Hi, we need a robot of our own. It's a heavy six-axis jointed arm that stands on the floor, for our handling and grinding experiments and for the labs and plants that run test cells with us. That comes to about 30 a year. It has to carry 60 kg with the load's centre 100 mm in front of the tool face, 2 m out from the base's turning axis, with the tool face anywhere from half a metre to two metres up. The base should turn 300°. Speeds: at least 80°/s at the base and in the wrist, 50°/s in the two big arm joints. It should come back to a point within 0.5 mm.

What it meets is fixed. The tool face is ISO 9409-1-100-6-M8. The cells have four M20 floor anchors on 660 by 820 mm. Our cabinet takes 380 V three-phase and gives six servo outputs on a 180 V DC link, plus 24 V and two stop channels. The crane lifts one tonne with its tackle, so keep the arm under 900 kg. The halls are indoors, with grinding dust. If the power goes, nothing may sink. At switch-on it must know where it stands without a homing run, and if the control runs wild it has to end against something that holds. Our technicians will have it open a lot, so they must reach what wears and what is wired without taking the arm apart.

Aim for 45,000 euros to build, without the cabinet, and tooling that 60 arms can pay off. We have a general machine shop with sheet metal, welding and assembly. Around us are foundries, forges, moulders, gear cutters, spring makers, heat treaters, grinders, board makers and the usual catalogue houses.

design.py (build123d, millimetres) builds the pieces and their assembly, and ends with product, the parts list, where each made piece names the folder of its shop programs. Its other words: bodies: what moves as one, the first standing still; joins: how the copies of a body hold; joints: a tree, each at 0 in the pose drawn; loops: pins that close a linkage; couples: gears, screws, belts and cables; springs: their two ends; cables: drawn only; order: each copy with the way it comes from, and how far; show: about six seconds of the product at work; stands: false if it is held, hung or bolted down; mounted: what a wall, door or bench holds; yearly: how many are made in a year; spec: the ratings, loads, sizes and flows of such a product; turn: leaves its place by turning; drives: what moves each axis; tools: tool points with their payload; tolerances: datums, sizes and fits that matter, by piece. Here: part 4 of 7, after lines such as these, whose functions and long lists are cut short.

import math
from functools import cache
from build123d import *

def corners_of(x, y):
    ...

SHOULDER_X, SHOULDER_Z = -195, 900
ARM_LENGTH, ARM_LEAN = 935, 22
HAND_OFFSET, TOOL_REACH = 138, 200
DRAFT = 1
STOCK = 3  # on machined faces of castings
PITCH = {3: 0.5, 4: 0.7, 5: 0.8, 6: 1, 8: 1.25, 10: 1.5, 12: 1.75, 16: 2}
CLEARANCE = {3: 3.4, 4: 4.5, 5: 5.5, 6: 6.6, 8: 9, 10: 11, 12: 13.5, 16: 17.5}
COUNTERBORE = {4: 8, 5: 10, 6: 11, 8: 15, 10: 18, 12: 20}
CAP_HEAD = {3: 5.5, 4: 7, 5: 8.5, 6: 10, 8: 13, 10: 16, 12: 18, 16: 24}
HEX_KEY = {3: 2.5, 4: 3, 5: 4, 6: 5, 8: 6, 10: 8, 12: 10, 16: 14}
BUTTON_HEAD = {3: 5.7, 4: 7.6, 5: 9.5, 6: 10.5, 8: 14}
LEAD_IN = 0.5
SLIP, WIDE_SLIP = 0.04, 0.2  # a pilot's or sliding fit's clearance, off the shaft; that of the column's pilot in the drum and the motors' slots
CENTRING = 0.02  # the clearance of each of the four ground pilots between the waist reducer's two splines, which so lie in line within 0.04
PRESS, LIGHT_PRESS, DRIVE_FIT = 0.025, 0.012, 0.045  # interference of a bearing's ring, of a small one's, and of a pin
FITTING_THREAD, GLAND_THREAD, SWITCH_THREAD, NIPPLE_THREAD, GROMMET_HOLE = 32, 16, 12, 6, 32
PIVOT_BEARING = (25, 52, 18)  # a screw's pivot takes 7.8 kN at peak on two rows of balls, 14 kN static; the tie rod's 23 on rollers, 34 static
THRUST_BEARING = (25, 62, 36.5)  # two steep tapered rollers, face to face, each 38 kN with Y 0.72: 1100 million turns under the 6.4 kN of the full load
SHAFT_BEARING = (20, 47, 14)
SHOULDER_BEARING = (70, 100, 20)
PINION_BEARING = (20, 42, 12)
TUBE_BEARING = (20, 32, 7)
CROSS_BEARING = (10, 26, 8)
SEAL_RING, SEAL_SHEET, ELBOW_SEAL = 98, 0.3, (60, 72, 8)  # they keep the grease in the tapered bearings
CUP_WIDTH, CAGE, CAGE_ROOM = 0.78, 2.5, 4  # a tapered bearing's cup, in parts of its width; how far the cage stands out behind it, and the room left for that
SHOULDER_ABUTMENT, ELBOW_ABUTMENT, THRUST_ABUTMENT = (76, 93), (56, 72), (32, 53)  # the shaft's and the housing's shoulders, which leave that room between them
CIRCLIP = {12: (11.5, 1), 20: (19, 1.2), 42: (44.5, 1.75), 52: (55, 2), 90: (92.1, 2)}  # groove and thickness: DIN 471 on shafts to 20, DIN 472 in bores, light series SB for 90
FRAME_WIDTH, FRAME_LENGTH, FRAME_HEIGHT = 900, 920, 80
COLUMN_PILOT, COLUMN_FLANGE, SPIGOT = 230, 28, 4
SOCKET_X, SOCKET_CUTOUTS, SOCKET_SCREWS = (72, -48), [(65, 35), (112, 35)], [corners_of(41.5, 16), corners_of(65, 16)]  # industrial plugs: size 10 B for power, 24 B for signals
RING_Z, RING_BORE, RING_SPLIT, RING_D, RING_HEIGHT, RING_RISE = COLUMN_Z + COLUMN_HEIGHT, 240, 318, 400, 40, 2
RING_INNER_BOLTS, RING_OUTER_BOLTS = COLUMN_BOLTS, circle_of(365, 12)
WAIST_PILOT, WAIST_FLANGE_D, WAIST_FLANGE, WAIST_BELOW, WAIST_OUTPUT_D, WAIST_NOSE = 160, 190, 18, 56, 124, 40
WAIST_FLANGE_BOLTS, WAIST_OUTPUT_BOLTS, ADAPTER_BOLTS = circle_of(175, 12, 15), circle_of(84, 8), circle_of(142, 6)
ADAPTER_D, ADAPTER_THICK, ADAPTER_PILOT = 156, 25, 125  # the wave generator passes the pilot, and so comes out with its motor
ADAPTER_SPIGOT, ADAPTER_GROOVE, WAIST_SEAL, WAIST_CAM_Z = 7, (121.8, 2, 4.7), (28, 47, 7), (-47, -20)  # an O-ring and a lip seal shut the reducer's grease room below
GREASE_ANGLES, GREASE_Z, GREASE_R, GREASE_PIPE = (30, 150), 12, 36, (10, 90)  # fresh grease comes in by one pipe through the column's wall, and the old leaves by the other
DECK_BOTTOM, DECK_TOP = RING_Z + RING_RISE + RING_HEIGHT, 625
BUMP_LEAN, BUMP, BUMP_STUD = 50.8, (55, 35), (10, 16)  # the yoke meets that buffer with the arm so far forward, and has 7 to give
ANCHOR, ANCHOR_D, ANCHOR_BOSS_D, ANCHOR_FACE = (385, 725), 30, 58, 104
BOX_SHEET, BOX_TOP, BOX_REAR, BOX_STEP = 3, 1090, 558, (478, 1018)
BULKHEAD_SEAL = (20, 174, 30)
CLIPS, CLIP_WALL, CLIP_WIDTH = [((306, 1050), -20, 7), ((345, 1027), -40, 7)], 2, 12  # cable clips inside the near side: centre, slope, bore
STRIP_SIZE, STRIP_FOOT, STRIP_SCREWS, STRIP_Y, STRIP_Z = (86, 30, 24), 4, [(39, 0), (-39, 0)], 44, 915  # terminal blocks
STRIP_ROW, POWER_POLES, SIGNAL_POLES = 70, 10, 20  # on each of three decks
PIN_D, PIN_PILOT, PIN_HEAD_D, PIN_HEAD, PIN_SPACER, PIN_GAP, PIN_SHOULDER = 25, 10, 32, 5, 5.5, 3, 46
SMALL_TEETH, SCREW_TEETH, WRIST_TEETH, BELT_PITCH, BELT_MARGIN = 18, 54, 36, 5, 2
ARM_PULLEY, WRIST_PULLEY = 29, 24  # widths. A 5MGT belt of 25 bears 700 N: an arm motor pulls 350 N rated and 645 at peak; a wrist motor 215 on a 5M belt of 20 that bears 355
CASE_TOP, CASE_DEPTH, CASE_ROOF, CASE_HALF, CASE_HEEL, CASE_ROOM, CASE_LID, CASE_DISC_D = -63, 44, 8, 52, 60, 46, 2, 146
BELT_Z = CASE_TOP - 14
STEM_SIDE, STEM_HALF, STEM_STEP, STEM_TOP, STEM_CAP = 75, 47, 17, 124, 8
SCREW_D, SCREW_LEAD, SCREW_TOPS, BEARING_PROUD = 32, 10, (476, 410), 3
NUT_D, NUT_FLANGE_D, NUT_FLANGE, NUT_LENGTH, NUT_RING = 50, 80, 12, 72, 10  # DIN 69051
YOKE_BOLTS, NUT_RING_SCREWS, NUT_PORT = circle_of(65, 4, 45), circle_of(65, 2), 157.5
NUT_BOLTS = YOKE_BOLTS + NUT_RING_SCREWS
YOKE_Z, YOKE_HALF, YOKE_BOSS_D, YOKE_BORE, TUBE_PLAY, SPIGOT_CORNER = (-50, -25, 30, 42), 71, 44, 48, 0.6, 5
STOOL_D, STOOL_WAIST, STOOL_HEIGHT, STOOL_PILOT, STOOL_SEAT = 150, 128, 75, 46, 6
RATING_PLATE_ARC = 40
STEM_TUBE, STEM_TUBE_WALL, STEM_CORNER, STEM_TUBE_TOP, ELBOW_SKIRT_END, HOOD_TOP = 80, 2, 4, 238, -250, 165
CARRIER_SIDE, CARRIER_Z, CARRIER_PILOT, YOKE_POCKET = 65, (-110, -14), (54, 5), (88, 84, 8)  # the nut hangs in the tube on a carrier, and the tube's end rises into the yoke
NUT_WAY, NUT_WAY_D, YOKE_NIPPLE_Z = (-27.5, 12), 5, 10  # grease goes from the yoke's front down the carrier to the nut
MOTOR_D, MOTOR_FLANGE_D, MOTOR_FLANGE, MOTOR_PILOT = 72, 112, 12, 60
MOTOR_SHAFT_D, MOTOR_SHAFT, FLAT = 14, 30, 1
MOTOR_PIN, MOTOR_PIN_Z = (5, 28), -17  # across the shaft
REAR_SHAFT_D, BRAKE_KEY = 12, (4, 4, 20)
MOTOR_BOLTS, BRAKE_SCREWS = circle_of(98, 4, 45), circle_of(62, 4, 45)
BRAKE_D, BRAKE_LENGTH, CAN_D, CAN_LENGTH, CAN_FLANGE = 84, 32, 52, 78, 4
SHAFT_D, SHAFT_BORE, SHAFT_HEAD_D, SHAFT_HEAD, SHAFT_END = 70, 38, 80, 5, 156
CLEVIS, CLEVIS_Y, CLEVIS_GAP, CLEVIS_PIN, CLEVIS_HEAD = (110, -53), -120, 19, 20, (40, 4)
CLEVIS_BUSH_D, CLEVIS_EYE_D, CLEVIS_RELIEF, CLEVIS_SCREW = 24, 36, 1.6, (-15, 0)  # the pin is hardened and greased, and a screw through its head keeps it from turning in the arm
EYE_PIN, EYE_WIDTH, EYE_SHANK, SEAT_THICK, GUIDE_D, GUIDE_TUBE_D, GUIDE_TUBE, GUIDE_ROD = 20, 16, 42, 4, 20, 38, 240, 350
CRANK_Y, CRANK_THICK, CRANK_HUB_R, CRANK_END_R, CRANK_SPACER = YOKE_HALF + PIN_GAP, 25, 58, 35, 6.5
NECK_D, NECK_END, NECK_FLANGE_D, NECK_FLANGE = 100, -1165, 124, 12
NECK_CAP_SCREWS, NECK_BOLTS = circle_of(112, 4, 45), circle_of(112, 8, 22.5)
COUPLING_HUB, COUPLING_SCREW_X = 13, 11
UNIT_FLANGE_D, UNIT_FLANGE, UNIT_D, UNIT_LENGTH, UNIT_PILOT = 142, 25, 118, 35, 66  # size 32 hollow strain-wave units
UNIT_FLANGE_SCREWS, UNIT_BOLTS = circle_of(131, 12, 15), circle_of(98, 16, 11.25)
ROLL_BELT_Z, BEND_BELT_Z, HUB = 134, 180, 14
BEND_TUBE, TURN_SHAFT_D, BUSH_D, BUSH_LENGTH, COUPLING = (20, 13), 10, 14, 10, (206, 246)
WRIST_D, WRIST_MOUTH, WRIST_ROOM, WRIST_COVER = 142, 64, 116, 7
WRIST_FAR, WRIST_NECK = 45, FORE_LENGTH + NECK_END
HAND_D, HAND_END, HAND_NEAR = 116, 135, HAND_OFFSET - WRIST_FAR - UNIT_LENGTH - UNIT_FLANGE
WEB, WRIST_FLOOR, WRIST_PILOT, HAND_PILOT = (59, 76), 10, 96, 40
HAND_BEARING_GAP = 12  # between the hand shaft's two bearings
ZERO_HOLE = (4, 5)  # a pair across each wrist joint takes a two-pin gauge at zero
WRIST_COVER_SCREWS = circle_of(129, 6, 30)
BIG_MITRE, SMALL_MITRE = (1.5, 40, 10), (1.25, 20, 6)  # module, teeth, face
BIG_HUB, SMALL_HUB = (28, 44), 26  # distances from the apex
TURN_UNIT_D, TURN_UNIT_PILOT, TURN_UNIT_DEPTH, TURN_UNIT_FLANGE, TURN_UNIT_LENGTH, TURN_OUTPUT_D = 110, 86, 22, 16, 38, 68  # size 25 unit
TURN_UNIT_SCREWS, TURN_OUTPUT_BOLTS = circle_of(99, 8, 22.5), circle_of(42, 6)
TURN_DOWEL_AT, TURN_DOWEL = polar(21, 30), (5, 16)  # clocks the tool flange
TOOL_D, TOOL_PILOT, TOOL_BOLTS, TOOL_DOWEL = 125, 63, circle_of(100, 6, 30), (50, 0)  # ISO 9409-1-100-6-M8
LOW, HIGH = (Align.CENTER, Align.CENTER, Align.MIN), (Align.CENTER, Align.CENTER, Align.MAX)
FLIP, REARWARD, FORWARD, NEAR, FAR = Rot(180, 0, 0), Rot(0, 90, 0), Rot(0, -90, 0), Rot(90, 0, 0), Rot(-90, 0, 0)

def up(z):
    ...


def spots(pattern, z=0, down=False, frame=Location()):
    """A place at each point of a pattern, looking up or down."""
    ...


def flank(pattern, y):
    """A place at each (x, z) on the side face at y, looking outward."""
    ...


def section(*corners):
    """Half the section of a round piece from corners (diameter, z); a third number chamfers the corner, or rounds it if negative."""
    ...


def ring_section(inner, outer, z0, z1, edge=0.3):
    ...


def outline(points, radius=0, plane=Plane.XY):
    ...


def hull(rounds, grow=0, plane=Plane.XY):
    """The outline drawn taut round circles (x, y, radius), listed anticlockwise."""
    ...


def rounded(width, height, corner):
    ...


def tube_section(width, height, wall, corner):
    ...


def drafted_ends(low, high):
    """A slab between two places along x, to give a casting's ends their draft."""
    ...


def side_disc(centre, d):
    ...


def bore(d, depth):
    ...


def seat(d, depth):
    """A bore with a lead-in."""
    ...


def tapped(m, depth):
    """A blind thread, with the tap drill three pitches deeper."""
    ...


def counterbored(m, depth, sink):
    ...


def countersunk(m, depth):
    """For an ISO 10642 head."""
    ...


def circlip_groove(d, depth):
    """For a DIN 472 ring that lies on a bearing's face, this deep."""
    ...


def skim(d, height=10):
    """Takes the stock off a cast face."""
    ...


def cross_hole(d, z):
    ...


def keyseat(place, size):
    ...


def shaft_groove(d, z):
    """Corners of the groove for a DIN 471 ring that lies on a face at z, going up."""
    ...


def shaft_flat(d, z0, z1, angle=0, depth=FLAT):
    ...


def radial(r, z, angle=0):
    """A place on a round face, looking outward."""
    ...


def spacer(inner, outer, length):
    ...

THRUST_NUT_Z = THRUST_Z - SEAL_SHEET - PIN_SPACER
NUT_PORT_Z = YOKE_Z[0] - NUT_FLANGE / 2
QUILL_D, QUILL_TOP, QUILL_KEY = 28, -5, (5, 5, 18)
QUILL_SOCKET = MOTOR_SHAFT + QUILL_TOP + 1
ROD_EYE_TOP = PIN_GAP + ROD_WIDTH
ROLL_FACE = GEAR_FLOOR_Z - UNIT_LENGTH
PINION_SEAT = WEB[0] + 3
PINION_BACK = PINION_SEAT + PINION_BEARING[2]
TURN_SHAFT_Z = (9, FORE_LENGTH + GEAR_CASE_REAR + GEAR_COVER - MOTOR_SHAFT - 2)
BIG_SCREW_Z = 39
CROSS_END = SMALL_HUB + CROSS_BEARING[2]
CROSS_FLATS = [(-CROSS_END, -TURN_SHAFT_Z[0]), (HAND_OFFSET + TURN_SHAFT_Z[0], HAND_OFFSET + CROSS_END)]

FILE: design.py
def make_cross_shaft():
    with BuildPart() as shaft:
        revolve(section((0, -CROSS_END), (TURN_SHAFT_D, -CROSS_END, LEAD_IN), (TURN_SHAFT_D, HAND_OFFSET + CROSS_END, LEAD_IN), (0, HAND_OFFSET + CROSS_END)), Axis.Z)
        for span in CROSS_FLATS:
            shaft_flat(TURN_SHAFT_D, *span)
    return shaft.part


HAND_SEAT, HAND_SHAFT_END = PINION_BACK + HAND_BEARING_GAP, HAND_END + 2
HAND_BACK = HAND_SEAT + PINION_BEARING[2]
HAND_FLATS = [(TURN_SHAFT_D, (TURN_SHAFT_Z[0], SMALL_HUB)), (MOTOR_SHAFT_D, (HAND_SHAFT_END - 28, HAND_SHAFT_END))]


def make_hand_shaft():
    d = PINION_BEARING[0] + LIGHT_PRESS
    with BuildPart() as shaft:
        revolve(section((0, TURN_SHAFT_Z[0]), (TURN_SHAFT_D, TURN_SHAFT_Z[0], LEAD_IN), (TURN_SHAFT_D, SMALL_HUB), (18, SMALL_HUB, LEAD_IN), (18, PINION_SEAT - 1), (d, PINION_SEAT - 1, LEAD_IN), (d, PINION_BACK),
                        (d + 5, PINION_BACK), (d + 5, HAND_SEAT), (d, HAND_SEAT), (d, HAND_BACK + 2, LEAD_IN), (MOTOR_SHAFT_D, HAND_BACK + 2), (MOTOR_SHAFT_D, HAND_SHAFT_END, LEAD_IN), (0, HAND_SHAFT_END)), Axis.Z)
        for d, span in HAND_FLATS:
            shaft_flat(d, *span)
    return shaft.part


def make_mitre_spacer():  # faced to set the big mitre gears' backlash
    return spacer(BEND_TUBE[0] + 0.1, 26, PINION_SEAT - BIG_HUB[1])


# Wrist and hand housings: the bend axis is y, the cover lies at -y, the barrel points to +x

@cache
def housing_outside(floor, barrel_d, end):
    with BuildPart() as housing:
        Cylinder(barrel_d / 2, 3 * end, rotation=(0, 90, 0))
        add(drafted_ends(20, end + STOCK + 1), mode=Mode.INTERSECT)
        extrude(side_disc((0, 0), WRIST_D + 2), WRIST_MOUTH + STOCK, taper=DRAFT)
        extrude(-side_disc((0, 0), WRIST_D + 2), floor + STOCK, taper=DRAFT)
    return housing.part


@cache
def housing_room(floor, end, back):
    """The gear room and the barrel's bore: two cores, each with its print."""
    d, wide = WRIST_ROOM - 2 * STOCK, TURN_UNIT_PILOT - 2 * STOCK
    with BuildPart() as room:
        with BuildPart(mode=Mode.PRIVATE) as upright:
            revolve(section((0, WRIST_FLOOR - floor + STOCK), (d, WRIST_FLOOR - floor + STOCK, -3), (d, WRIST_MOUTH + STOCK), (0, WRIST_MOUTH + STOCK)), Axis.Z)
            extrude(up(WRIST_MOUTH + STOCK) * outline(corners_of(36, 36)), 35, taper=5)
        add(NEAR * upright.part)
        add(REARWARD * Rot(0, 0, 45) * Solid.revolve(section((0, back + BARREL_LIP + STOCK), (wide, back + BARREL_LIP + STOCK, -3), (wide, end + 40), (0, end + 40)), 360, Axis.Z))
    return room.part


def housing(floor, barrel_d, end, back, pilot, clear_d):
    """Back is where the barrel's bearings end."""
    with BuildPart() as part:
        add(housing_outside(floor, barrel_d, end))
        add(housing_room(floor, end, back), mode=Mode.SUBTRACT)
        with Locations(flank([(0, 0)], -WRIST_MOUTH)):
            skim(WRIST_D + 20)
            seat(WRIST_ROOM, WRIST_MOUTH + floor - WRIST_FLOOR)
            with Locations(WRIST_COVER_SCREWS):
                tapped(5, 12)
        with Locations(flank([(0, 0)], floor)):
            skim(clear_d, 40)
            seat(pilot, WRIST_FLOOR)
        with Locations(Pos(end, 0, 0) * REARWARD):
            skim(barrel_d + 20)
            seat(PINION_BEARING[1], end - PINION_SEAT)
            bore(PINION_BEARING[1] - 6, end - 50)
            circlip_groove(PINION_BEARING[1], end - back)
    return part.part


WRIST_CAST, HAND_CAST = (WRIST_FAR, NECK_FLANGE_D, WRIST_NECK, PINION_BACK), (HAND_NEAR, HAND_D, HAND_END, HAND_BACK)
WRIST_CLEAR_D, HAND_CLEAR_D, BARREL_LIP = WRIST_D + 4, UNIT_FLANGE_D + 6, 6
WRIST_ZERO = Pos(0, 25, -WRIST_D / 2 - 1) * FLIP
HAND_ZEROS = [Pos(0, 20, WRIST_D / 2 + 1), Pos(HAND_END - 10, 0, HAND_D / 2)]


def make_wrist_housing():
    with BuildPart() as wrist:
        add(housing(*WRIST_CAST, UNIT_PILOT, WRIST_CLEAR_D))
        with Locations(flank(UNIT_BOLTS, WRIST_FAR)):
            bore(CLEARANCE[6], WRIST_FLOOR)
        with Locations(Pos(WRIST_NECK, 0, 0) * REARWARD):
            seat(WRIST_PILOT, WRIST_NECK - PINION_BACK - BARREL_LIP)
            with Locations(NECK_BOLTS):
                tapped(6, 15)
        with Locations(WRIST_ZERO):
            bore(*ZERO_HOLE)
    return wrist.part


def make_hand_housing():
    with BuildPart() as hand:
        add(housing(*HAND_CAST, HAND_PILOT, HAND_CLEAR_D))
        with Locations(flank(UNIT_FLANGE_SCREWS, HAND_NEAR)):
            tapped(5, 12)
        with Locations(Pos(HAND_END, 0, 0) * REARWARD):
            seat(TURN_UNIT_PILOT, HAND_END - HAND_BACK - BARREL_LIP)
            with Locations(TURN_UNIT_SCREWS):
                tapped(5, 12)
        with Locations(HAND_ZEROS):
            bore(*ZERO_HOLE)
    return hand.part


RING_GROOVE_D, RING_GROOVE_Z = 112.8, (-5.2, -2.5)


def make_wrist_cover():
    d, boss = WRIST_ROOM - 3 * SLIP, SMALL_HUB - WRIST_MOUTH
    with BuildPart() as cover:
        revolve(section((0, WRIST_COVER), (WRIST_D, WRIST_COVER, 1.5), (WRIST_D, 0), (d, 0), (d, RING_GROOVE_Z[1]), (RING_GROOVE_D, RING_GROOVE_Z[1]), (RING_GROOVE_D, RING_GROOVE_Z[0]), (d, RING_GROOVE_Z[0]),
                        (d, -8, 1), (36, -8), (36, boss, 1), (0, boss)), Axis.Z)
        with Locations(Pos(0, 0, boss) * FLIP):
            seat(CROSS_BEARING[1] - LIGHT_PRESS, CROSS_BEARING[2])
            bore(20, CROSS_BEARING[2] + 2)
        with Locations(spots(WRIST_COVER_SCREWS, WRIST_COVER)):
            countersunk(5, WRIST_COVER)
    return cover.part


TOOL_THICK, TOOL_RECESS = TOOL_REACH - HAND_END - TURN_UNIT_LENGTH, 16
TOOL_ZERO = radial(TOOL_D / 2, TOOL_THICK - TOOL_RECESS / 2)


def make_tool_flange():  # ISO 9409-1-100-6-M8
    with BuildPart() as flange:
        revolve(section((0, 0), (TURN_OUTPUT_D + 4, 0, 2), (TURN_OUTPUT_D + 4, TOOL_THICK - TOOL_RECESS), (TOOL_D, TOOL_THICK - TOOL_RECESS, 1), (TOOL_D, TOOL_THICK, 1), (0, TOOL_THICK)), Axis.Z)
        with Locations((0, 0, TOOL_THICK)):
            seat(TOOL_PILOT, TOOL_RECESS)
            seat(20, TOOL_THICK)
            with Locations(TOOL_BOLTS):
                bore(8, 16)
            with Locations(TOOL_DOWEL):
                bore(8, 16)
            with Locations(TURN_OUTPUT_BOLTS):
                bore(CLEARANCE[8], TOOL_THICK)
            with Locations(TURN_DOWEL_AT):
                bore(TURN_DOWEL[0], TOOL_THICK)
        with Locations(TOOL_ZERO):
            bore(*ZERO_HOLE)
    return flange.part


# Bought parts; the tapered bearings have seals and grease nipples of their own, the others are sealed for life, and every screw, set screw and locknut goes in with thread locker

SCREWS = {
    "Drum bolt": "ISO4762 M16x50", "Column bolt": "ISO4762 M12x50", "Post screw": "ISO4762 M8x20", "Socket plate screw": "ISO4762 M6x16", "Plug screw": "ISO4762 M4x8",
    "Ring inner bolt": "ISO4762 M12x45", "Turntable bolt": "ISO4762 M12x40", "Waist reducer bolt": "ISO4762 M8x30", "Adapter screw": "ISO4762 M6x35", "Cam screw": "ISO7380 M4x10",
    "Motor screw": "ISO4762 M6x25", "Brake screw": "ISO4762 M4x45", "Body bolt": "ISO4762 M12x40", "Near ear bolt": "ISO4762 M12x50", "Far ear bolt": "ISO4762 M12x45",
    "Box screw": "ISO7380 M8x16", "Box lid screw": "ISO7380 M3x6", "Board screw": "ISO7380 M3x6", "Pivot screw": "ISO10642 M10x55", "Stem bolt": "ISO7380 M8x20",
    "Stem cap screw": "ISO10642 M6x20", "Stool screw": "ISO4762 M6x20", "Roll stool screw": "ISO4762 M6x25", "Ball nut screw": "ISO4762 M8x100", "Skirt screw": "ISO7380 M5x10",
    "Belt lid screw": "ISO7380 M4x10", "Pulley screw": "ISO7380 M6x16", "Stub screw": "ISO4762 M12x75", "Elbow cap screw": "ISO7380 M5x12", "Tail cap screw": "ISO10642 M6x20",
    "Hand hole screw": "ISO7380 M5x10", "Stud screw": "ISO4762 M12x70", "Anchor screw": "ISO10642 M8x25", "Neck screw": "ISO4762 M6x25", "Gear case bolt": "ISO4762 M10x35",
    "Gear cover screw": "ISO4762 M5x25", "Hatch screw": "ISO7380 M4x12", "Reducer flange screw": "ISO4762 M5x35", "Roll flange screw": "ISO4762 M6x25", "Bend reducer screw": "ISO4762 M6x20",
    "Turn reducer screw": "ISO4762 M5x25", "Tool flange screw": "ISO4762 M8x25", "Wrist cover screw": "ISO10642 M5x16",
    "Roll set screw": "ISO4026 M10x20", "Pulley set screw": "ISO4026 M4x5", "Hub set screw": "ISO4026 M5x6", "Gear set screw": "ISO4026 M4x4", "Terminal screw": "ISO4762 M3x8",
    "Stop screw": "ISO10642 M12x30", "Stop bolt": "ISO4762 M16x45", "Nut ring screw": "ISO4762 M8x20", "Bend motor screw": "ISO4762 M6x35", "Clip screw": "ISO7380 M3x5",
    "Earth bolt": "ISO4762 M5x12", "Earth screw": "ISO4762 M5x10", "Beam cover screw": "ISO7380 M4x10", "Coupling screw": "ISO4762 M4x12", "Blanking screw": "ISO4762 M6x10",
    "Switch plate bolt": "ISO4762 M8x55", "Rod stub screw": "ISO10642 M10x80", "Clevis screw": "ISO7380 M4x12", "Guard screw": "ISO7380 M4x10", "Floor clip screw": "ISO7380 M3x8",
    "Crank stub screw": "ISO10642 M10x25", "Carrier screw": "ISO4762 M8x150", "Stem tube screw": "ISO7380 M4x10", "Holder screw": "ISO4762 M3x8", "Rear cover screw": "ISO7380 M4x10", "Loom clip screw": "ISO7380 M3x8",
    "Arm clip screw": "ISO7380 M3x12",
}


@cache
def screw(name):
    standard, size = SCREWS[name].split()
    m, length = map(int, size[1:].split("x"))
    shank, key, top = [(0, -length), (m, -length, min(0.1 * m, 0.6))], HEX_KEY[m], 0
    with BuildPart() as part:
        if standard == "ISO4762":
            top = m
            revolve(section(*shank, (m, 0), (CAP_HEAD[m], 0), (CAP_HEAD[m], m, 0.1 * m), (0, m)), Axis.Z)
        elif standard == "ISO7380":
            top, key = 0.55 * m, 0.62 * m
            revolve(section(*shank, (m, 0), (BUTTON_HEAD[m], 0), (BUTTON_HEAD[m], 0.1 * m), (1.4 * m, 0.38 * m), (0.8 * m, top), (0, top)), Axis.Z)
        elif standard == "ISO10642":
            key = 0.62 * m
            revolve(section(*shank, (m, -0.62 * m), (2.24 * m, 0), (0, 0)), Axis.Z)
        else:
            key = m / 2
            revolve(section(*shank, (m, 0), (0, 0)), Axis.Z)
        with BuildSketch(Plane.XY.offset(top)):
            RegularPolygon(key / 2, 6, major_radius=False)
        extrude(amount=-0.4 * m, mode=Mode.SUBTRACT)
    return part.part


def screws(name, places):
    return [place * screw(name) for place in places]


def thread(place, d, depth, male=False, pitch=None):
    """A bought part's thread, from a place down its -z."""
    return {"male": male, "d": d, "pitch": pitch or PITCH[d], "from": list(place.position), "to": list((place * Pos(0, 0, -depth)).position)}


def threads(places, d, depth):
    return [thread(place, d, depth) for place in places]


@cache
def plain(*corners):
    with BuildPart() as part:
        revolve(section(*corners), Axis.Z)
    return part.part


def sleeve_of(inner, outer, length):
    return plain((inner, 0), (outer, 0), (outer, length), (inner, length))


def dowel(d, length):
    return plain((0, 0), (d, 0, d / 10), (d, length, d / 10), (0, length))


def inner_ring(size):
    d, outside, width = size
    return sleeve_of(d, d + 0.32 * (outside - d), width)


def outer_ring(size):
    d, outside, width = size
    return plain((d + 0.32 * (outside - d) + 0.4, 0), (outside, 0, 0.3), (outside, width, 0.3), (d + 0.32 * (outside - d) + 0.4, width))

def taper(size, play):
    """Corners of the cone on which a tapered bearing's rollers run, from the cup's back face at z = 0."""
    d, outside, width = size
    return [(d + 0.6 * (outside - d) + play, 0), (d + 0.84 * (outside - d) + play, CUP_WIDTH * width)]


def cone_side(size):
    """From the bore over the cage to the rollers' large end."""
    d, outside, _ = size
    rib, cage, (small, large) = d + 0.24 * (outside - d), d + 0.38 * (outside - d), taper(size, 0)
    return [(d, 0), (rib, 0), (rib, 1), (cage, 1), (cage, -CAGE), (small[0], -CAGE), small, large]


def tapered_inner_ring(size):
    d, outside, width = size
    return plain(*cone_side(size), ((d + outside) / 2, width), (d, width))


def tapered_outer_ring(size):
    return plain(*taper(size, 0.4), (size[1], CUP_WIDTH * size[2]), (size[1], 0, 0.3))


def paired_inner_ring(size):
    half = cone_side((*size[:2], size[2] / 2))
    return plain(*half, *((d, size[2] - z) for d, z in half[::-1]))


def paired_outer_ring(size):
    """Both cups and the ring between them."""
    half = [(size[1], 0, 0.3), *taper((*size[:2], size[2] / 2), 0.4)]
    return plain(*half, *((d, size[2] - z, *edge) for d, z, *edge in half[::-1]))


def shoulder_seal():
    """Clamped on the cone; its lip runs on the cup."""
    lip = 0.1 - (1 - CUP_WIDTH) * SHOULDER_BEARING[2]
    return plain((SHAFT_D, 0), (SEAL_RING - 2 * SEAL_SHEET, 0), (SEAL_RING - 2 * SEAL_SHEET, lip), (SEAL_RING, lip), (SEAL_RING, SEAL_SHEET), (SHAFT_D, SEAL_SHEET))


def thrust_seal():
    """Likewise, and dished over the cage."""
    d, t, dish, hub, rim = THRUST_BEARING[0], SEAL_SHEET, CAGE + 0.5, THRUST_ABUTMENT[0] + 2, THRUST_ABUTMENT[1] - 2
    return plain((d, 0), (hub, 0), (hub + 2, dish), (rim - 2 * t, dish), (rim - 2 * t, 0.1), (rim, 0.1), (rim, dish + t), (hub + 2 - 2 * t, dish + t), (hub - 2 * t, t), (d, t))


def race(size, rows, play):
    d, outside, width = size
    land, sunk, half = d + 0.32 * (outside - d) + play, 0.15 * (outside - d), 2 - play / 8
    return [(land, 0), *((land - step * sunk, width * (k + 0.5) / rows + side * half) for k in range(rows) for step, side in ((0, -1), (1, -1), (1, 1), (0, 1))), (land, width)]


def grooved_inner_ring(size, rows):
    return plain((size[0], size[2]), (size[0], 0), *race(size, rows, 0))


def ribbed_outer_ring(size, rows):
    return plain((size[1], size[2], 0.3), (size[1], 0, 0.3), *race(size, rows, 0.4))


@cache
def circlip(d):
    groove, thick = CIRCLIP[d]
    with BuildPart() as clip:
        revolve(ring_section(max(0.88 * d, d - 6), groove, 0, thick, 0), Axis.Z, 335)
    return clip.part


@cache
def pin_circlip(d):
    groove, thick = CIRCLIP[d]
    with BuildPart() as clip:
        revolve(ring_section(groove, groove + 4.4, 0, thick, 0), Axis.Z, 325)
    return clip.part


@cache
def locknut(d, outside, height):
    """DIN 981, its narrow face at z = 0."""
    with BuildPart() as nut:
        revolve(section((d, 0), (d + 7, 0), (outside, 2), (outside, height), (d, height)), Axis.Z)
        with PolarLocations(outside / 2, 4):
            Box(0.1 * outside, 0.12 * outside, height, align=LOW, mode=Mode.SUBTRACT)
    return nut.part


@cache
def hex_nut(d, across, height):
    with BuildPart() as nut:
        with BuildSketch():
            RegularPolygon(across / 2, 6, major_radius=False)
            Circle(d / 2, mode=Mode.SUBTRACT)
        extrude(amount=height)
    return nut.part


def key(width, height, length):
    """DIN 6885 A, lying along x."""
    with BuildPart() as bar:
        with BuildSketch():
            SlotOverall(length, width)
        extrude(amount=height)
    return bar.part


def nipple():
    with BuildPart() as part:
        revolve(section((2, -5), (NIPPLE_THREAD, -5, LEAD_IN), (NIPPLE_THREAD, 3), (4.5, 5.5), (6.5, 7), (6.5, 8), (4, 10), (2, 10)), Axis.Z)
        add(hex_nut(4, 7, 3))
    return part.part


def bump_stop():
    (d, height), (m, stud) = BUMP, BUMP_STUD
    return plain((0, -height), (d, -height, 2), (d, 0), (m, 0), (m, stud, 1), (0, stud))


def relief_valve():
    with BuildPart() as part:
        revolve(section((2, -5), (NIPPLE_THREAD, -5, LEAD_IN), (NIPPLE_THREAD, 7, 1), (0, 7), (0, 2), (2, 2)), Axis.Z)
        add(hex_nut(4, 7, 3))
    return part.part


def grease_pipe():
    d, length = GREASE_PIPE
    return plain((3, -7), (NIPPLE_THREAD, -7, LEAD_IN), (NIPPLE_THREAD, 0), (d, 0), (d, length, LEAD_IN), (NIPPLE_THREAD, length), (NIPPLE_THREAD, length - 8), (3, length - 8))


def lip_seal(d, outside, width):
    return plain((outside, 0), (outside, width), (d, width), (d, width - 1.5), (outside - 4, width - 1.5), (outside - 4, 0))


def flanged_bush():
    """Its bore as pressed in; the flange lies above z = 0, and leaves the shaft 0.1 of end play."""
    d, outside = TURN_SHAFT_D + SLIP, BUSH_D + PRESS
    return plain((d, -BUSH_LENGTH, 0.3), (outside, -BUSH_LENGTH, 0.3), (outside, 0), (17, 0), (17, 1.9), (d, 1.9, 0.3))


COUPLING_SCREWS = flank([(COUPLING_SCREW_X, COUPLING[0] + COUPLING_HUB / 2), (COUPLING_SCREW_X, COUPLING[1] - COUPLING_HUB / 2)], 4)


def coupling():
    """Two slit clamping hubs and the bellows between them."""
    (low, high), hub = COUPLING, COUPLING_HUB
    folds = [(d, low + hub + 2 * k + dz) for k in range(6) for d, dz in ((26, 1), (31, 2))]
    with BuildPart() as part:
        revolve(section((TURN_SHAFT_D, low, LEAD_IN), (32, low, LEAD_IN), (32, low + hub), *folds, (26, high - hub - 1), (32, high - hub), (32, high, LEAD_IN), (MOTOR_SHAFT_D, high, LEAD_IN),
                        (MOTOR_SHAFT_D, high - hub), (22, high - hub), (22, low + hub), (TURN_SHAFT_D, low + hub)), Axis.Z)
        with Locations((0, 0, low), (0, 0, high - hub)):
            Box(20, 1.5, hub, align=(Align.MIN, Align.CENTER, Align.MIN), mode=Mode.SUBTRACT)
        with Locations(COUPLING_SCREWS):
            skim(COUNTERBORE[4], 12)
            bore(CLEARANCE[4], 4)
            bore(4, 20)
    return part.part


def floor_anchor():
    with BuildPart() as anchor:
        revolve(section((0, 0), (20, 0), (20, FRAME_HEIGHT), (37, FRAME_HEIGHT), (37, FRAME_HEIGHT + 3), (20, FRAME_HEIGHT + 3), (20, FRAME_HEIGHT + 24, 1.5), (0, FRAME_HEIGHT + 24)), Axis.Z)
        with Locations((0, 0, FRAME_HEIGHT + 3)):
            add(hex_nut(20, 30, 16))
    return anchor.part


def tube_plug(width, height, wall, corner):
    with BuildPart() as plug:
        extrude(rounded(width, height, corner), 3)
        extrude(tube_section(width - 2 * wall + 0.3, height - 2 * wall + 0.3, 2.5, max(corner - wall, 1)), -8)
    return plug.part


def window_plug(width, height, depth):
    with BuildPart() as plug:
        extrude(rounded(width + 4, height + 4, 6), 1)
        extrude(tube_section(width + 0.3, height + 0.3, 2, 6), -depth)
    return plug.part


def rating_plate():
    with BuildPart() as plate:
        revolve(ring_section(STOOL_WAIST, STOOL_WAIST + 1, 4, 42, 0), Axis.Z, RATING_PLATE_ARC)
    return plate.part


PLUG_SIZES, PLUG_WIDTH, PLUG_FLANGE, PLUG_DEPTH = [(93, 73, 101), (140, 120, 105)], 43, 4, 20  # 10 B and 24 B: lengths of flange and hood, and height as mated


def base_plug(k):
    """0 is the power's, 1 the signals'."""
    (flange, hood, height), (length, width) = PLUG_SIZES[k], SOCKET_CUTOUTS[k]
    with BuildPart() as plug:
        extrude(rounded(flange, PLUG_WIDTH, 3), PLUG_FLANGE)
        extrude(rounded(hood, PLUG_WIDTH, 6), height)
        extrude(rounded(length - 2, width - 2, 3), -PLUG_DEPTH)
        with Locations(spots(SOCKET_SCREWS[k], PLUG_FLANGE)):
            bore(CLEARANCE[4], PLUG_FLANGE)
    return plug.part


FITTING_STUB, FITTING_LENGTH, FITTING_D, FITTING_BORE = 10, 32, 46, 26
ELBOW_STEM, ELBOW_BEND, ELBOW_SLEEVE, ELBOW_ANGLES = 8, 36, 20, (45, 90)


def fitting():
    return plain((FITTING_BORE, -FITTING_STUB), (FITTING_THREAD, -FITTING_STUB, 1), (FITTING_THREAD, 0), (FITTING_D - 2, 0), (FITTING_D - 2, 7), (FITTING_D - 6, 7), (FITTING_D - 6, 10), (FITTING_D, 10, 1),
                 (FITTING_D, FITTING_LENGTH, 2), (FITTING_BORE, FITTING_LENGTH))


def round_elbow(angle):
    """The frame so far round an elbow's bend, which turns toward +x."""
    return Pos(ELBOW_BEND, 0, ELBOW_STEM) * Rot(0, angle, 0) * Pos(-ELBOW_BEND, 0, 0)


def elbow_fitting(angle):
    with BuildPart() as elbow:
        revolve(section((FITTING_BORE, -FITTING_STUB), (FITTING_THREAD, -FITTING_STUB, 1), (FITTING_THREAD, 0), (FITTING_D - 2, 0), (FITTING_D - 2, 7), (40, 7), (40, ELBOW_STEM), (FITTING_BORE, ELBOW_STEM)), Axis.Z)
        with BuildSketch(Plane.XY.offset(ELBOW_STEM)):
            Circle(20)
            Circle(FITTING_BORE / 2, mode=Mode.SUBTRACT)
        revolve(axis=Axis((ELBOW_BEND, 0, ELBOW_STEM), (0, 1, 0)), revolution_arc=angle)
        with Locations(round_elbow(angle)):
            add(sleeve_of(FITTING_BORE, FITTING_D, ELBOW_SLEEVE))
    return elbow.part


def gland():
    with BuildPart() as part:
        revolve(section((10, -8), (GLAND_THREAD, -8), (GLAND_THREAD, 5.5), (21, 5.5), (21, 25, 3), (10, 25)), Axis.Z)
        add(hex_nut(GLAND_THREAD, 19, 3.5))
    return part.part


def grommet():
    return plain((24, 2), (38, 2), (38, 0), (GROMMET_HOLE, 0), (GROMMET_HOLE, -BOX_SHEET), (38, -BOX_SHEET), (38, -BOX_SHEET - 2), (24, -BOX_SHEET - 2))


def cable_clip(d):
    """Lies on z = 0, its cable along x and its screw toward -y."""
    with BuildPart() as clip:
        Box(CLIP_WIDTH, d / 2 + 10, CLIP_WALL, align=(Align.CENTER, Align.MAX, Align.MIN))
        with Locations((0, 0, d / 2 + CLIP_WALL)):
            Cylinder(d / 2 + CLIP_WALL - 0.2, CLIP_WIDTH, rotation=(0, 90, 0))
            Cylinder(d / 2, CLIP_WIDTH, rotation=(0, 90, 0), mode=Mode.SUBTRACT)
        with Locations((0, -d / 2 - 6, CLIP_WALL)):
            bore(CLEARANCE[3], CLIP_WALL)
    return clip.part


LUG_THICK, LUG_LENGTH, WASHER, LOCK_WASHER = 1, 16, (6.4, 12, 1.6), (5.3, 10, 0.6)
LUG_TOP = LUG_THICK + LOCK_WASHER[2]


def earth_lug():
    """Its wire leaves along x."""
    with BuildPart() as lug:
        Cylinder(4.5, LUG_THICK, align=LOW)
        Box(LUG_LENGTH, 4, LUG_THICK, align=(Align.MIN, Align.CENTER, Align.MIN))
        with Locations((LUG_LENGTH, 0)):
            Box(7, 4, 4, align=(Align.MAX, Align.CENTER, Align.MIN))
        with Locations((0, 0, LUG_THICK)):
            bore(5.3, LUG_THICK)
    return lug.part


SWITCH_LENGTH, SWITCH_FACE = 60, 48


def switch():
    return plain((0, 0), (SWITCH_THREAD, 0, 1), (SWITCH_THREAD, SWITCH_LENGTH, 1), (0, SWITCH_LENGTH))


def pivot_plug():
    top, d = ROD_EYE_TOP, PIVOT_BEARING[1] + 0.3
    return plain((0, top), (47, top), (47, top - 6), (d, top - 6, LEAD_IN), (d, top), (64, top), (64, top + 3, 1.5), (0, top + 3))


def crank_plug():
    """Flat, and hollow over the pin's head, under the tie rod."""
    face, d = PIN_GAP + CRANK_THICK, PIVOT_BEARING[1] + 0.3
    return plain((0, face + 1), (47, face + 1), (47, face - 2.2), (d, face - 2.2, LEAD_IN), (d, face), (55, face), (55, face + 2, 1), (0, face + 2))


def bore_plug(d, depth):
    return plain((0, -depth), (d + 0.3, -depth, 1), (d + 0.3, 0), (d + 3, 0), (d + 3, 1, LEAD_IN), (0, 1))


def terminal_strip(poles):
    length, width, height = STRIP_SIZE
    with BuildPart() as strip:
        Box(length, width, STRIP_FOOT, align=LOW)
        with Locations(spots(STRIP_SCREWS, STRIP_FOOT)):
            bore(CLEARANCE[3], STRIP_FOOT)
        with GridLocations(STRIP_ROW / poles, 0, poles, 1):
            Box(STRIP_ROW / poles - 0.4, width, height, align=LOW)
    return strip.part


def foam_strip():
    with BuildPart() as strip:
        Box(*BULKHEAD_SEAL, align=HIGH)
    return strip.part


def o_ring(groove):
    with BuildPart() as ring:
        Torus(groove / 2 + 1, 1)
    return ring.part


# Motors: case, rotor, brake and resolver

TERMINAL_Z, RESOLVER_SOCKET_Z = 36, BRAKE_LENGTH + 56
BRAKE_KEY_SEAT = radial(REAR_SHAFT_D / 2 - 2.5, BRAKE_LENGTH / 2)


@cache
def motor(length):
    pilot = MOTOR_PILOT - SLIP
    with BuildPart() as case:
        revolve(section((MOTOR_SHAFT_D + 3.1, -3), (pilot, -3, LEAD_IN), (pilot, 0), (MOTOR_FLANGE_D, 0, 1), (MOTOR_FLANGE_D, MOTOR_FLANGE, 1.5), (MOTOR_D, MOTOR_FLANGE), (MOTOR_D, length, 1), (MOTOR_SHAFT_D + 3.1, length),
                        (MOTOR_SHAFT_D + 3.1, length - 14), (48, length - 14), (48, MOTOR_FLANGE + 4), (MOTOR_SHAFT_D + 3.1, MOTOR_FLANGE + 4)), Axis.Z)
        with Locations(radial(MOTOR_D / 2 - 4, TERMINAL_Z, -90)):
            Box(36, 30, 20, align=LOW)
        with Locations(spots(MOTOR_BOLTS, MOTOR_FLANGE)):
            bore(CLEARANCE[6], MOTOR_FLANGE)
        with Locations(spots(BRAKE_SCREWS, length)):
            bore(4, 11)
    return case.part


@cache
def rotor(length):
    d, end = MOTOR_SHAFT_D, length + BRAKE_LENGTH + CAN_LENGTH - 12
    with BuildPart() as armature:
        revolve(section((0, -MOTOR_SHAFT), (d, -MOTOR_SHAFT, LEAD_IN), (d, -3), (d + 3, -3), (d + 3, MOTOR_FLANGE + 4.2), (46, MOTOR_FLANGE + 4.2, 4), (46, length - 46, 4), (30, length - 46), (30, length - 14.2),
                        (d + 3, length - 14.2), (d + 3, length + 1), (REAR_SHAFT_D, length + 1), *shaft_groove(REAR_SHAFT_D, length + BRAKE_LENGTH), (REAR_SHAFT_D, end, LEAD_IN), (0, end)), Axis.Z)
        cross_hole(MOTOR_PIN[0], MOTOR_PIN_Z)
        keyseat(up(length) * BRAKE_KEY_SEAT, BRAKE_KEY)
    return armature.part


@cache
def brake():
    with BuildPart() as ring:
        revolve(section((54, 0), (BRAKE_D, 0, 1.5), (BRAKE_D, 11), (BRAKE_D - 3, 12), (BRAKE_D, 13), (BRAKE_D, BRAKE_LENGTH, 1.5), (22, BRAKE_LENGTH), (22, 10), (54, 10)), Axis.Z)
        with Locations(spots(BRAKE_SCREWS, BRAKE_LENGTH)):
            bore(CLEARANCE[4], BRAKE_LENGTH)
    return ring.part


def brake_disc():
    """Its keyed hub stands between the shaft's shoulder and a circlip, which set the air gap."""
    with BuildPart() as disc:
        revolve(section((REAR_SHAFT_D, 1), (20, 1), (20, 5), (52, 5), (52, 9.8), (20, 9.8), (20, BRAKE_LENGTH), (REAR_SHAFT_D, BRAKE_LENGTH)), Axis.Z)
        Box(REAR_SHAFT_D / 2 + 1.8, BRAKE_KEY[0], BRAKE_LENGTH, align=(Align.MIN, Align.CENTER, Align.MIN), mode=Mode.SUBTRACT)
    return disc.part


@cache
def resolver():
    low, top = BRAKE_LENGTH, BRAKE_LENGTH + CAN_LENGTH
    with BuildPart() as can:
        revolve(section((38, low), (70, low), (70, low + CAN_FLANGE), (CAN_D, low + CAN_FLANGE), (CAN_D, top, 2), (0, top), (0, top - 6), (38, top - 6)), Axis.Z)
        with Locations(radial(CAN_D / 2 - 3, RESOLVER_SOCKET_Z, 180)):
            Cylinder(11, 25, align=LOW)
        with Locations(spots(BRAKE_SCREWS, low + CAN_FLANGE)):
            bore(CLEARANCE[4], CAN_FLANGE)
    return can.part


def resolver_rotor():
    d, low = REAR_SHAFT_D + SLIP, BRAKE_LENGTH + 6
    return plain((d, low), (37, low), (37, low + 24), (18, low + 24), (18, low + 32), (37, low + 32), (37, low + 56), (d, low + 56))


# Slewing ring and reducers

def slewing_inner():
    with BuildPart() as ring:
        revolve(section((RING_BORE, 0, 1), (RING_SPLIT - 1, 0), (RING_SPLIT - 1, 11), (RING_SPLIT + 19, 21), (RING_SPLIT - 1, 31), (RING_SPLIT - 1, RING_HEIGHT), (RING_BORE, RING_HEIGHT, 1)), Axis.Z)
        with Locations(spots(RING_INNER_BOLTS, RING_HEIGHT)):
            counterbored(12, RING_HEIGHT, 13)
    return ring.part


RING_NIPPLE = Pos(-190, 0, RING_RISE) * FLIP


def slewing_outer():
    top, d = RING_RISE + RING_HEIGHT, RING_D - CENTRING
    with BuildPart() as ring:
        revolve(section((RING_SPLIT, RING_RISE), (d, RING_RISE, 1), (d, top, 1), (RING_SPLIT, top), (RING_SPLIT, 30.6), (RING_SPLIT + 19.2, 21), (RING_SPLIT, 11.4)), Axis.Z)
        with Locations(spots(RING_OUTER_BOLTS, top)):
            bore(12, 26)
        with Locations(RING_NIPPLE):
            bore(NIPPLE_THREAD, 8)
    return ring.part


def flatted_bore(d, z0, z1):
    with BuildPart(mode=Mode.PRIVATE) as shaft:
        with Locations((0, 0, z0)):
            Cylinder(d / 2, z1 - z0, align=LOW)
        shaft_flat(d, z0, z1)
    return shaft.part


WAIST_FACE = DECK_BOTTOM - RING_Z - SPIGOT  # the slewing ring is the only bearing: the reducer's cup hangs from the turntable, and yields to the few tenths by which the heights differ


def waist_reducer():
    d, low = WAIST_PILOT - CENTRING, WAIST_CAM_Z[0] - 1
    with BuildPart() as case:
        revolve(section((ADAPTER_PILOT, -WAIST_BELOW, 1), (d, -WAIST_BELOW, 1), (d, 0), (WAIST_FLANGE_D, 0), (WAIST_FLANGE_D, WAIST_FLANGE, 1), (d, WAIST_FLANGE), (d, WAIST_FACE - 6, 1), (WAIST_OUTPUT_D + 0.2, WAIST_FACE - 6),
                        (WAIST_OUTPUT_D + 0.2, low), (ADAPTER_PILOT, low)), Axis.Z)
        with Locations(spots(WAIST_FLANGE_BOLTS, WAIST_FLANGE)):
            bore(CLEARANCE[8], WAIST_FLANGE)
        with Locations(spots(ADAPTER_BOLTS, -WAIST_BELOW, True)):
            bore(6, 14)
    return case.part


def waist_output():
    d, low, nose = WAIST_OUTPUT_D, WAIST_CAM_Z[0], WAIST_NOSE - CENTRING
    with BuildPart() as cup:
        revolve(section((d - 4, low), (d, low), (d, WAIST_FACE, 1), (nose, WAIST_FACE), (nose, WAIST_FACE + 5, LEAD_IN), (0, WAIST_FACE + 5), (0, 10), (d - 4, 10)), Axis.Z)
        with Locations(spots(WAIST_OUTPUT_BOLTS, WAIST_FACE)):
            bore(12, 24)
    return cup.part


def wave_generator(d, z0, z1, hub, pin=None):
    """Driven by a cross pin at this height, or else by a flat."""
    with BuildPart() as cam:
        revolve(section((0, hub[0]), (QUILL_D, hub[0]), (QUILL_D, z0), (d, z0), (d, z1), (QUILL_D, z1), (QUILL_D, hub[1]), (0, hub[1])), Axis.Z)
        if pin:
            with Locations(Pos(0, 0, hub[0]) * FLIP):
                bore(MOTOR_SHAFT_D, QUILL_SOCKET)
            cross_hole(MOTOR_PIN[0], pin)
        else:
            add(flatted_bore(MOTOR_SHAFT_D + SLIP, *hub), mode=Mode.SUBTRACT)
    return cam.part


UNIT_TOP, ROLL_INPUT = UNIT_LENGTH + UNIT_FLANGE, (40, TUBE_BEARING[1])
ROLL_INPUT_END = ROLL_BELT_Z + WRIST_PULLEY + 1 - ROLL_FACE


@cache
def unit_ring(hole):
    """The side of a hollow reducer with the rigid spline and the tapped face."""
    pilot = UNIT_PILOT - SLIP
    with BuildPart() as ring:
        revolve(section((hole, 2), (44, 2), (44, -3), (pilot, -3, LEAD_IN), (pilot, 0), (UNIT_D - 6, 0, LEAD_IN), (UNIT_D - 6, UNIT_LENGTH - 0.2), (82, UNIT_LENGTH - 0.2), (82, 11.8), (hole, 11.8)), Axis.Z)
        with Locations(spots(UNIT_BOLTS, down=True)):
            bore(6, 16)
    return ring.part


@cache
def unit_flange(hole, spigot):
    """The side of a hollow reducer with the flexspline and the drilled flange."""
    d, back = UNIT_D - SLIP, [(spigot - SLIP, UNIT_TOP), (spigot - SLIP, UNIT_TOP + 3, LEAD_IN), (hole, UNIT_TOP + 3)]
    with BuildPart() as flange:
        revolve(section((79, 12), (81.6, 12), (81.6, UNIT_LENGTH), (UNIT_D - 5.8, UNIT_LENGTH), (UNIT_D - 5.8, 22), (d, 22, LEAD_IN), (d, UNIT_LENGTH), (UNIT_FLANGE_D, UNIT_LENGTH, LEAD_IN), (UNIT_FLANGE_D, UNIT_TOP, LEAD_IN),
                        *back, (hole, 27.2), (79, 27.2)), Axis.Z)
        with Locations(spots(UNIT_FLANGE_SCREWS, UNIT_TOP)):
            bore(CLEARANCE[5], UNIT_FLANGE)
    return flange.part


def unit_input(d, hollow, z0, z1, flat):
    with BuildPart() as shaft:
        revolve(section((hollow, z0), (d, z0), (d, 12), (78.8, 12), (78.8, 27), (d, 27), (d, z1), (hollow, z1)), Axis.Z)
        shaft_flat(d, *flat)
    return shaft.part


def turn_reducer():
    d = TURN_UNIT_PILOT - SLIP
    with BuildPart() as case:
        revolve(section((TURN_OUTPUT_D + 0.2, -TURN_UNIT_DEPTH), (d, -TURN_UNIT_DEPTH, 1), (d, 0), (TURN_UNIT_D, 0), (TURN_UNIT_D, TURN_UNIT_FLANGE, 1), (d, TURN_UNIT_FLANGE), (d, TURN_UNIT_LENGTH - 3, 1),
                        (TURN_OUTPUT_D + 0.2, TURN_UNIT_LENGTH - 3)), Axis.Z)
        with Locations(spots(TURN_UNIT_SCREWS, TURN_UNIT_FLANGE)):
            bore(CLEARANCE[5], TURN_UNIT_FLANGE)
    return case.part


def turn_output():
    d, top = TURN_OUTPUT_D, TURN_UNIT_LENGTH
    with BuildPart() as cup:
        revolve(section((d - 4, -20), (d, -20), (d, top, LEAD_IN), (20 - SLIP, top), (20 - SLIP, top + 5, LEAD_IN), (0, top + 5), (0, 16), (d - 4, 16)), Axis.Z)
        with Locations(spots(TURN_OUTPUT_BOLTS, top)):
            bore(8, 17)
        with Locations(spots([TURN_DOWEL_AT], top)):
            bore(TURN_DOWEL[0], TURN_DOWEL[1] / 2)
    return cup.part


# Ball screws, pulleys, belts and mitre gears

SCREW_END, SCREW_KEY, SCREW_KEY_Z = BELT_Z - 17, (6, 6, 20), BELT_Z - 4


def ball_screw(top, short=0):
    d, journal, shoulder, neck = SHAFT_BEARING[0], CASE_TOP - BEARING_PROUD + SHAFT_BEARING[2], STEM_TOP + SEAL_SHEET - short, THRUST_NUT_Z - 10 - short
    with BuildPart() as shaft:
        revolve(section((0, SCREW_END), (d, SCREW_END, LEAD_IN), (d, journal), (22, journal), (22, neck), (25, neck, 1), (25, shoulder), (SCREW_D, shoulder), (SCREW_D, top, 2), (0, top)), Axis.Z)
        with Locations(spots([(0, 0)], SCREW_END, True)):
            bore(6, 16)
        with Locations((0, 0, top)):
            bore(12, 24)
        with Locations(radial(d / 2 - 3.5, SCREW_KEY_Z)):
            add(key(*SCREW_KEY), mode=Mode.SUBTRACT)
    return shaft.part


NUT_NIPPLE = radial(NUT_FLANGE_D / 2, NUT_PORT_Z, NUT_PORT)


def ball_nut():
    top, d = YOKE_Z[0], NUT_D - SLIP
    with BuildPart() as nut:
        revolve(section((SCREW_D + 0.1, top - NUT_LENGTH), (d, top - NUT_LENGTH, 1), (d, top - NUT_FLANGE), (NUT_FLANGE_D, top - NUT_FLANGE), (NUT_FLANGE_D, top), (d, top), (d, top + 10, 1), (SCREW_D + 0.1, top + 10)), Axis.Z)
        with Locations((0, 0, top + 10)):
            Box(NUT_FLANGE_D, 62, NUT_LENGTH + 10, align=HIGH, mode=Mode.INTERSECT)
        with Locations(spots(NUT_BOLTS, top)):
            bore(CLEARANCE[8], NUT_FLANGE)
        with Locations(NUT_NIPPLE):
            bore(NIPPLE_THREAD, 8)
    return nut.part


def elbow_ball_nut():
    top, d = CARRIER_Z[0], NUT_D - SLIP
    with BuildPart() as nut:
        extrude(up(top) * rounded(CARRIER_SIDE, CARRIER_SIDE, STEM_CORNER), -NUT_FLANGE)
        revolve(section((0, top - NUT_LENGTH), (d, top - NUT_LENGTH, 1), (d, top + 10, 1), (0, top + 10)), Axis.Z)
        with Locations((0, 0, top + 10)):
            bore(SCREW_D + 0.1, NUT_LENGTH + 10)
        with Locations(spots(YOKE_BOLTS, top)):
            bore(8, NUT_FLANGE)
        with Locations((*NUT_WAY, top)):
            bore(4, NUT_FLANGE / 2 + 2)
        with Locations(Pos(*NUT_WAY, top - NUT_FLANGE / 2) * FORWARD):
            bore(3, -NUT_WAY[0])
    return nut.part


def pulley_radius(teeth):
    return teeth * BELT_PITCH / (2 * math.pi) - 0.57


def pulley(teeth, width, hub_d=0, hub=0):
    """Before it is bored: its teeth from z = 0 up and its hub below; the small ones are flanged."""
    r = pulley_radius(teeth)
    with BuildPart() as wheel:
        with BuildSketch():
            Circle(r)
            with PolarLocations(r - 0.6, teeth):
                Circle(1.55, mode=Mode.SUBTRACT)
        extrude(amount=width)
        if teeth == SMALL_TEETH:
            with Locations((0, 0, 0), (0, 0, width - 1.5)):
                Cylinder(r + 2.5, 1.5, align=LOW)
        if hub:
            Cylinder(hub_d / 2, hub, align=HIGH)
    return wheel.part


def motor_pulley_screw(width):
    return (radial(14, width / 2), 4)


GEAR_SCREW = (radial(7.5, SMALL_HUB - 6), 4)
ROLL_PULLEY_SCREW, BEND_PULLEY_SCREW, MITRE_SCREW = (radial(27, -HUB / 2), 5), (radial(18, -HUB / 2), 5), (radial(18, BIG_SCREW_Z), 5)


def motor_pulley(width):
    with BuildPart() as wheel:
        add(pulley(SMALL_TEETH, width))
        Cylinder(MOTOR_SHAFT_D / 2, width, align=LOW, mode=Mode.SUBTRACT)
        Box(MOTOR_SHAFT_D / 2 + 2.3, QUILL_KEY[0], width, align=(Align.MAX, Align.CENTER, Align.MIN), mode=Mode.SUBTRACT)
        place, m = motor_pulley_screw(width)
        with Locations(place):
            bore(m, place.position.X)
    return wheel.part


def wrist_pulley(d, hub_d, set_screw):
    """The flat in its bore drives, and the set screw holds it in place."""
    place, m = set_screw
    with BuildPart() as wheel:
        add(pulley(WRIST_TEETH, WRIST_PULLEY, hub_d, HUB))
        add(flatted_bore(d, -HUB, WRIST_PULLEY), mode=Mode.SUBTRACT)
        with Locations(place):
            bore(m, place.position.X)
    return wheel.part


def screw_pulley():
    hub = CASE_TOP - BEARING_PROUD - BELT_Z
    with BuildPart() as wheel:
        add(pulley(SCREW_TEETH, ARM_PULLEY, 28, hub))
        with Locations((0, 0, ARM_PULLEY)):
            bore(SHAFT_BEARING[0], ARM_PULLEY + hub)
            bore(32, ARM_PULLEY - BELT_Z + SCREW_END)
            Box(SHAFT_BEARING[0] / 2 + 2.8, SCREW_KEY[0], ARM_PULLEY + hub, align=(Align.MIN, Align.CENTER, Align.MAX), mode=Mode.SUBTRACT)
    return wheel.part


def belt(teeth, centres, width):
    """Round a wheel at the origin and a small one at +x, both of this width."""
    rounds = [(0, 0, pulley_radius(teeth)), (centres, 0, pulley_radius(SMALL_TEETH))]
    with BuildPart() as band:
        with BuildSketch(Plane.XY.offset(BELT_MARGIN)):
            add(hull(rounds, 1.7))
            add(hull(rounds), mode=Mode.SUBTRACT)
        extrude(amount=width - 2 * BELT_MARGIN)
    return band.part

def mitre_teeth(module, teeth, face):
    """The cone's corners (diameter, z), and one gap between two teeth; the apex is at the origin."""
    r, s = module * teeth / 2, math.sqrt(0.5)
    back, inner = r / s, 1 - face * s / r
    base, pressure = back * math.cos(math.radians(20)), math.radians(20)
    flank_points = []
    for height in (-1.25, -0.6, 0, 0.6, 1.2):
        radius = back + height * module
        angle = math.acos(min(base / radius, 1))
        half = (math.pi / 4 + 0.04) * module / back + math.tan(angle) - angle - math.tan(pressure) + pressure
        flank_points.append((radius * math.cos(half) - back, radius * math.sin(half)))
    gap = [Vector(r + h * s, w * side, r - h * s) for side, run in ((1, flank_points), (-1, flank_points[::-1])) for h, w in run]
    cone = [(2 * k * (r + h * module * s), k * (r - h * module * s)) for k, h in ((inner, -1.6), (inner, 1), (1, 1), (1, -1.6))]
    return cone, Solid.make_loft([Wire.make_polygon([p * k for p in gap]) for k in (inner - 0.05, 1.05)], ruled=True)


@cache
def big_mitre():
    (cone, gap), (web, end) = mitre_teeth(*BIG_MITRE), BIG_HUB
    with BuildPart() as gear:
        revolve(section((0, web), (38, web), *cone, (36, cone[3][1] + 2), (36, end), (0, end)), Axis.Z)
        add(flatted_bore(BEND_TUBE[0], web, end), mode=Mode.SUBTRACT)
        with PolarLocations(0, BIG_MITRE[1]):
            add(gap, mode=Mode.SUBTRACT)
        with Locations(MITRE_SCREW[0]):
            bore(5, 18)
    return gear.part


@cache
def small_mitre():
    cone, gap = mitre_teeth(*SMALL_MITRE)
    with BuildPart() as gear:
        revolve(section((0, cone[0][1]), *cone, (15, cone[3][1] + 1), (15, SMALL_HUB), (0, SMALL_HUB)), Axis.Z)
        with PolarLocations(0, SMALL_MITRE[1]):
            add(gap, mode=Mode.SUBTRACT)
        add(flatted_bore(TURN_SHAFT_D, 0, SMALL_HUB), mode=Mode.SUBTRACT)
        with Locations(GEAR_SCREW[0]):
            bore(GEAR_SCREW[1], 5)
    return gear.part


# Balancers' bought parts, along z from an eye whose pin lies along y

def eye(d, outside, shank, width):
    with BuildPart() as end:
        Cylinder(outside / 2, EYE_WIDTH, rotation=(90, 0, 0))
        Box(width, EYE_WIDTH, shank, align=LOW)
        Cylinder(d / 2, EYE_WIDTH, rotation=(90, 0, 0), mode=Mode.SUBTRACT)
    return end.part


def spring_eye():
    with BuildPart() as end:
        add(eye(EYE_PIN, 40, EYE_SHANK, 22))
        with Locations((0, 0, EYE_SHANK)):
            bore(12, 22)
    return end.part


GAS_FRONT = Pos(SHOULDER_X, CLEVIS_Y, SHOULDER_Z) * Rot(0, -ARM_LEAN, 0) * Pos(CLEVIS[0], 0, CLEVIS[1])
GAS_SPAN = (Vector(ANCHOR[0], CLEVIS_Y, ANCHOR[1]) - GAS_FRONT.position).length
GAS_D, GAS_ROD_D, GAS_NOSE, GAS_LENGTH = 62, 30, 135, 205
GAS_EYE_SHANK, GAS_STUD, GAS_NUT = 105, 55, 8  # turning the tube 35 out of its eye lets the spring close, and frees its pins


def gas_rod():
    with BuildPart() as rod:
        add(eye(CLEVIS_BUSH_D, CLEVIS_EYE_D, 66, 16))
        revolve(section((0, 64), (GAS_ROD_D, 64, 5), (GAS_ROD_D, 280), (GAS_D - 10.1, 280), (GAS_D - 10.1, 300), (0, 300)), Axis.Z)
    return rod.part
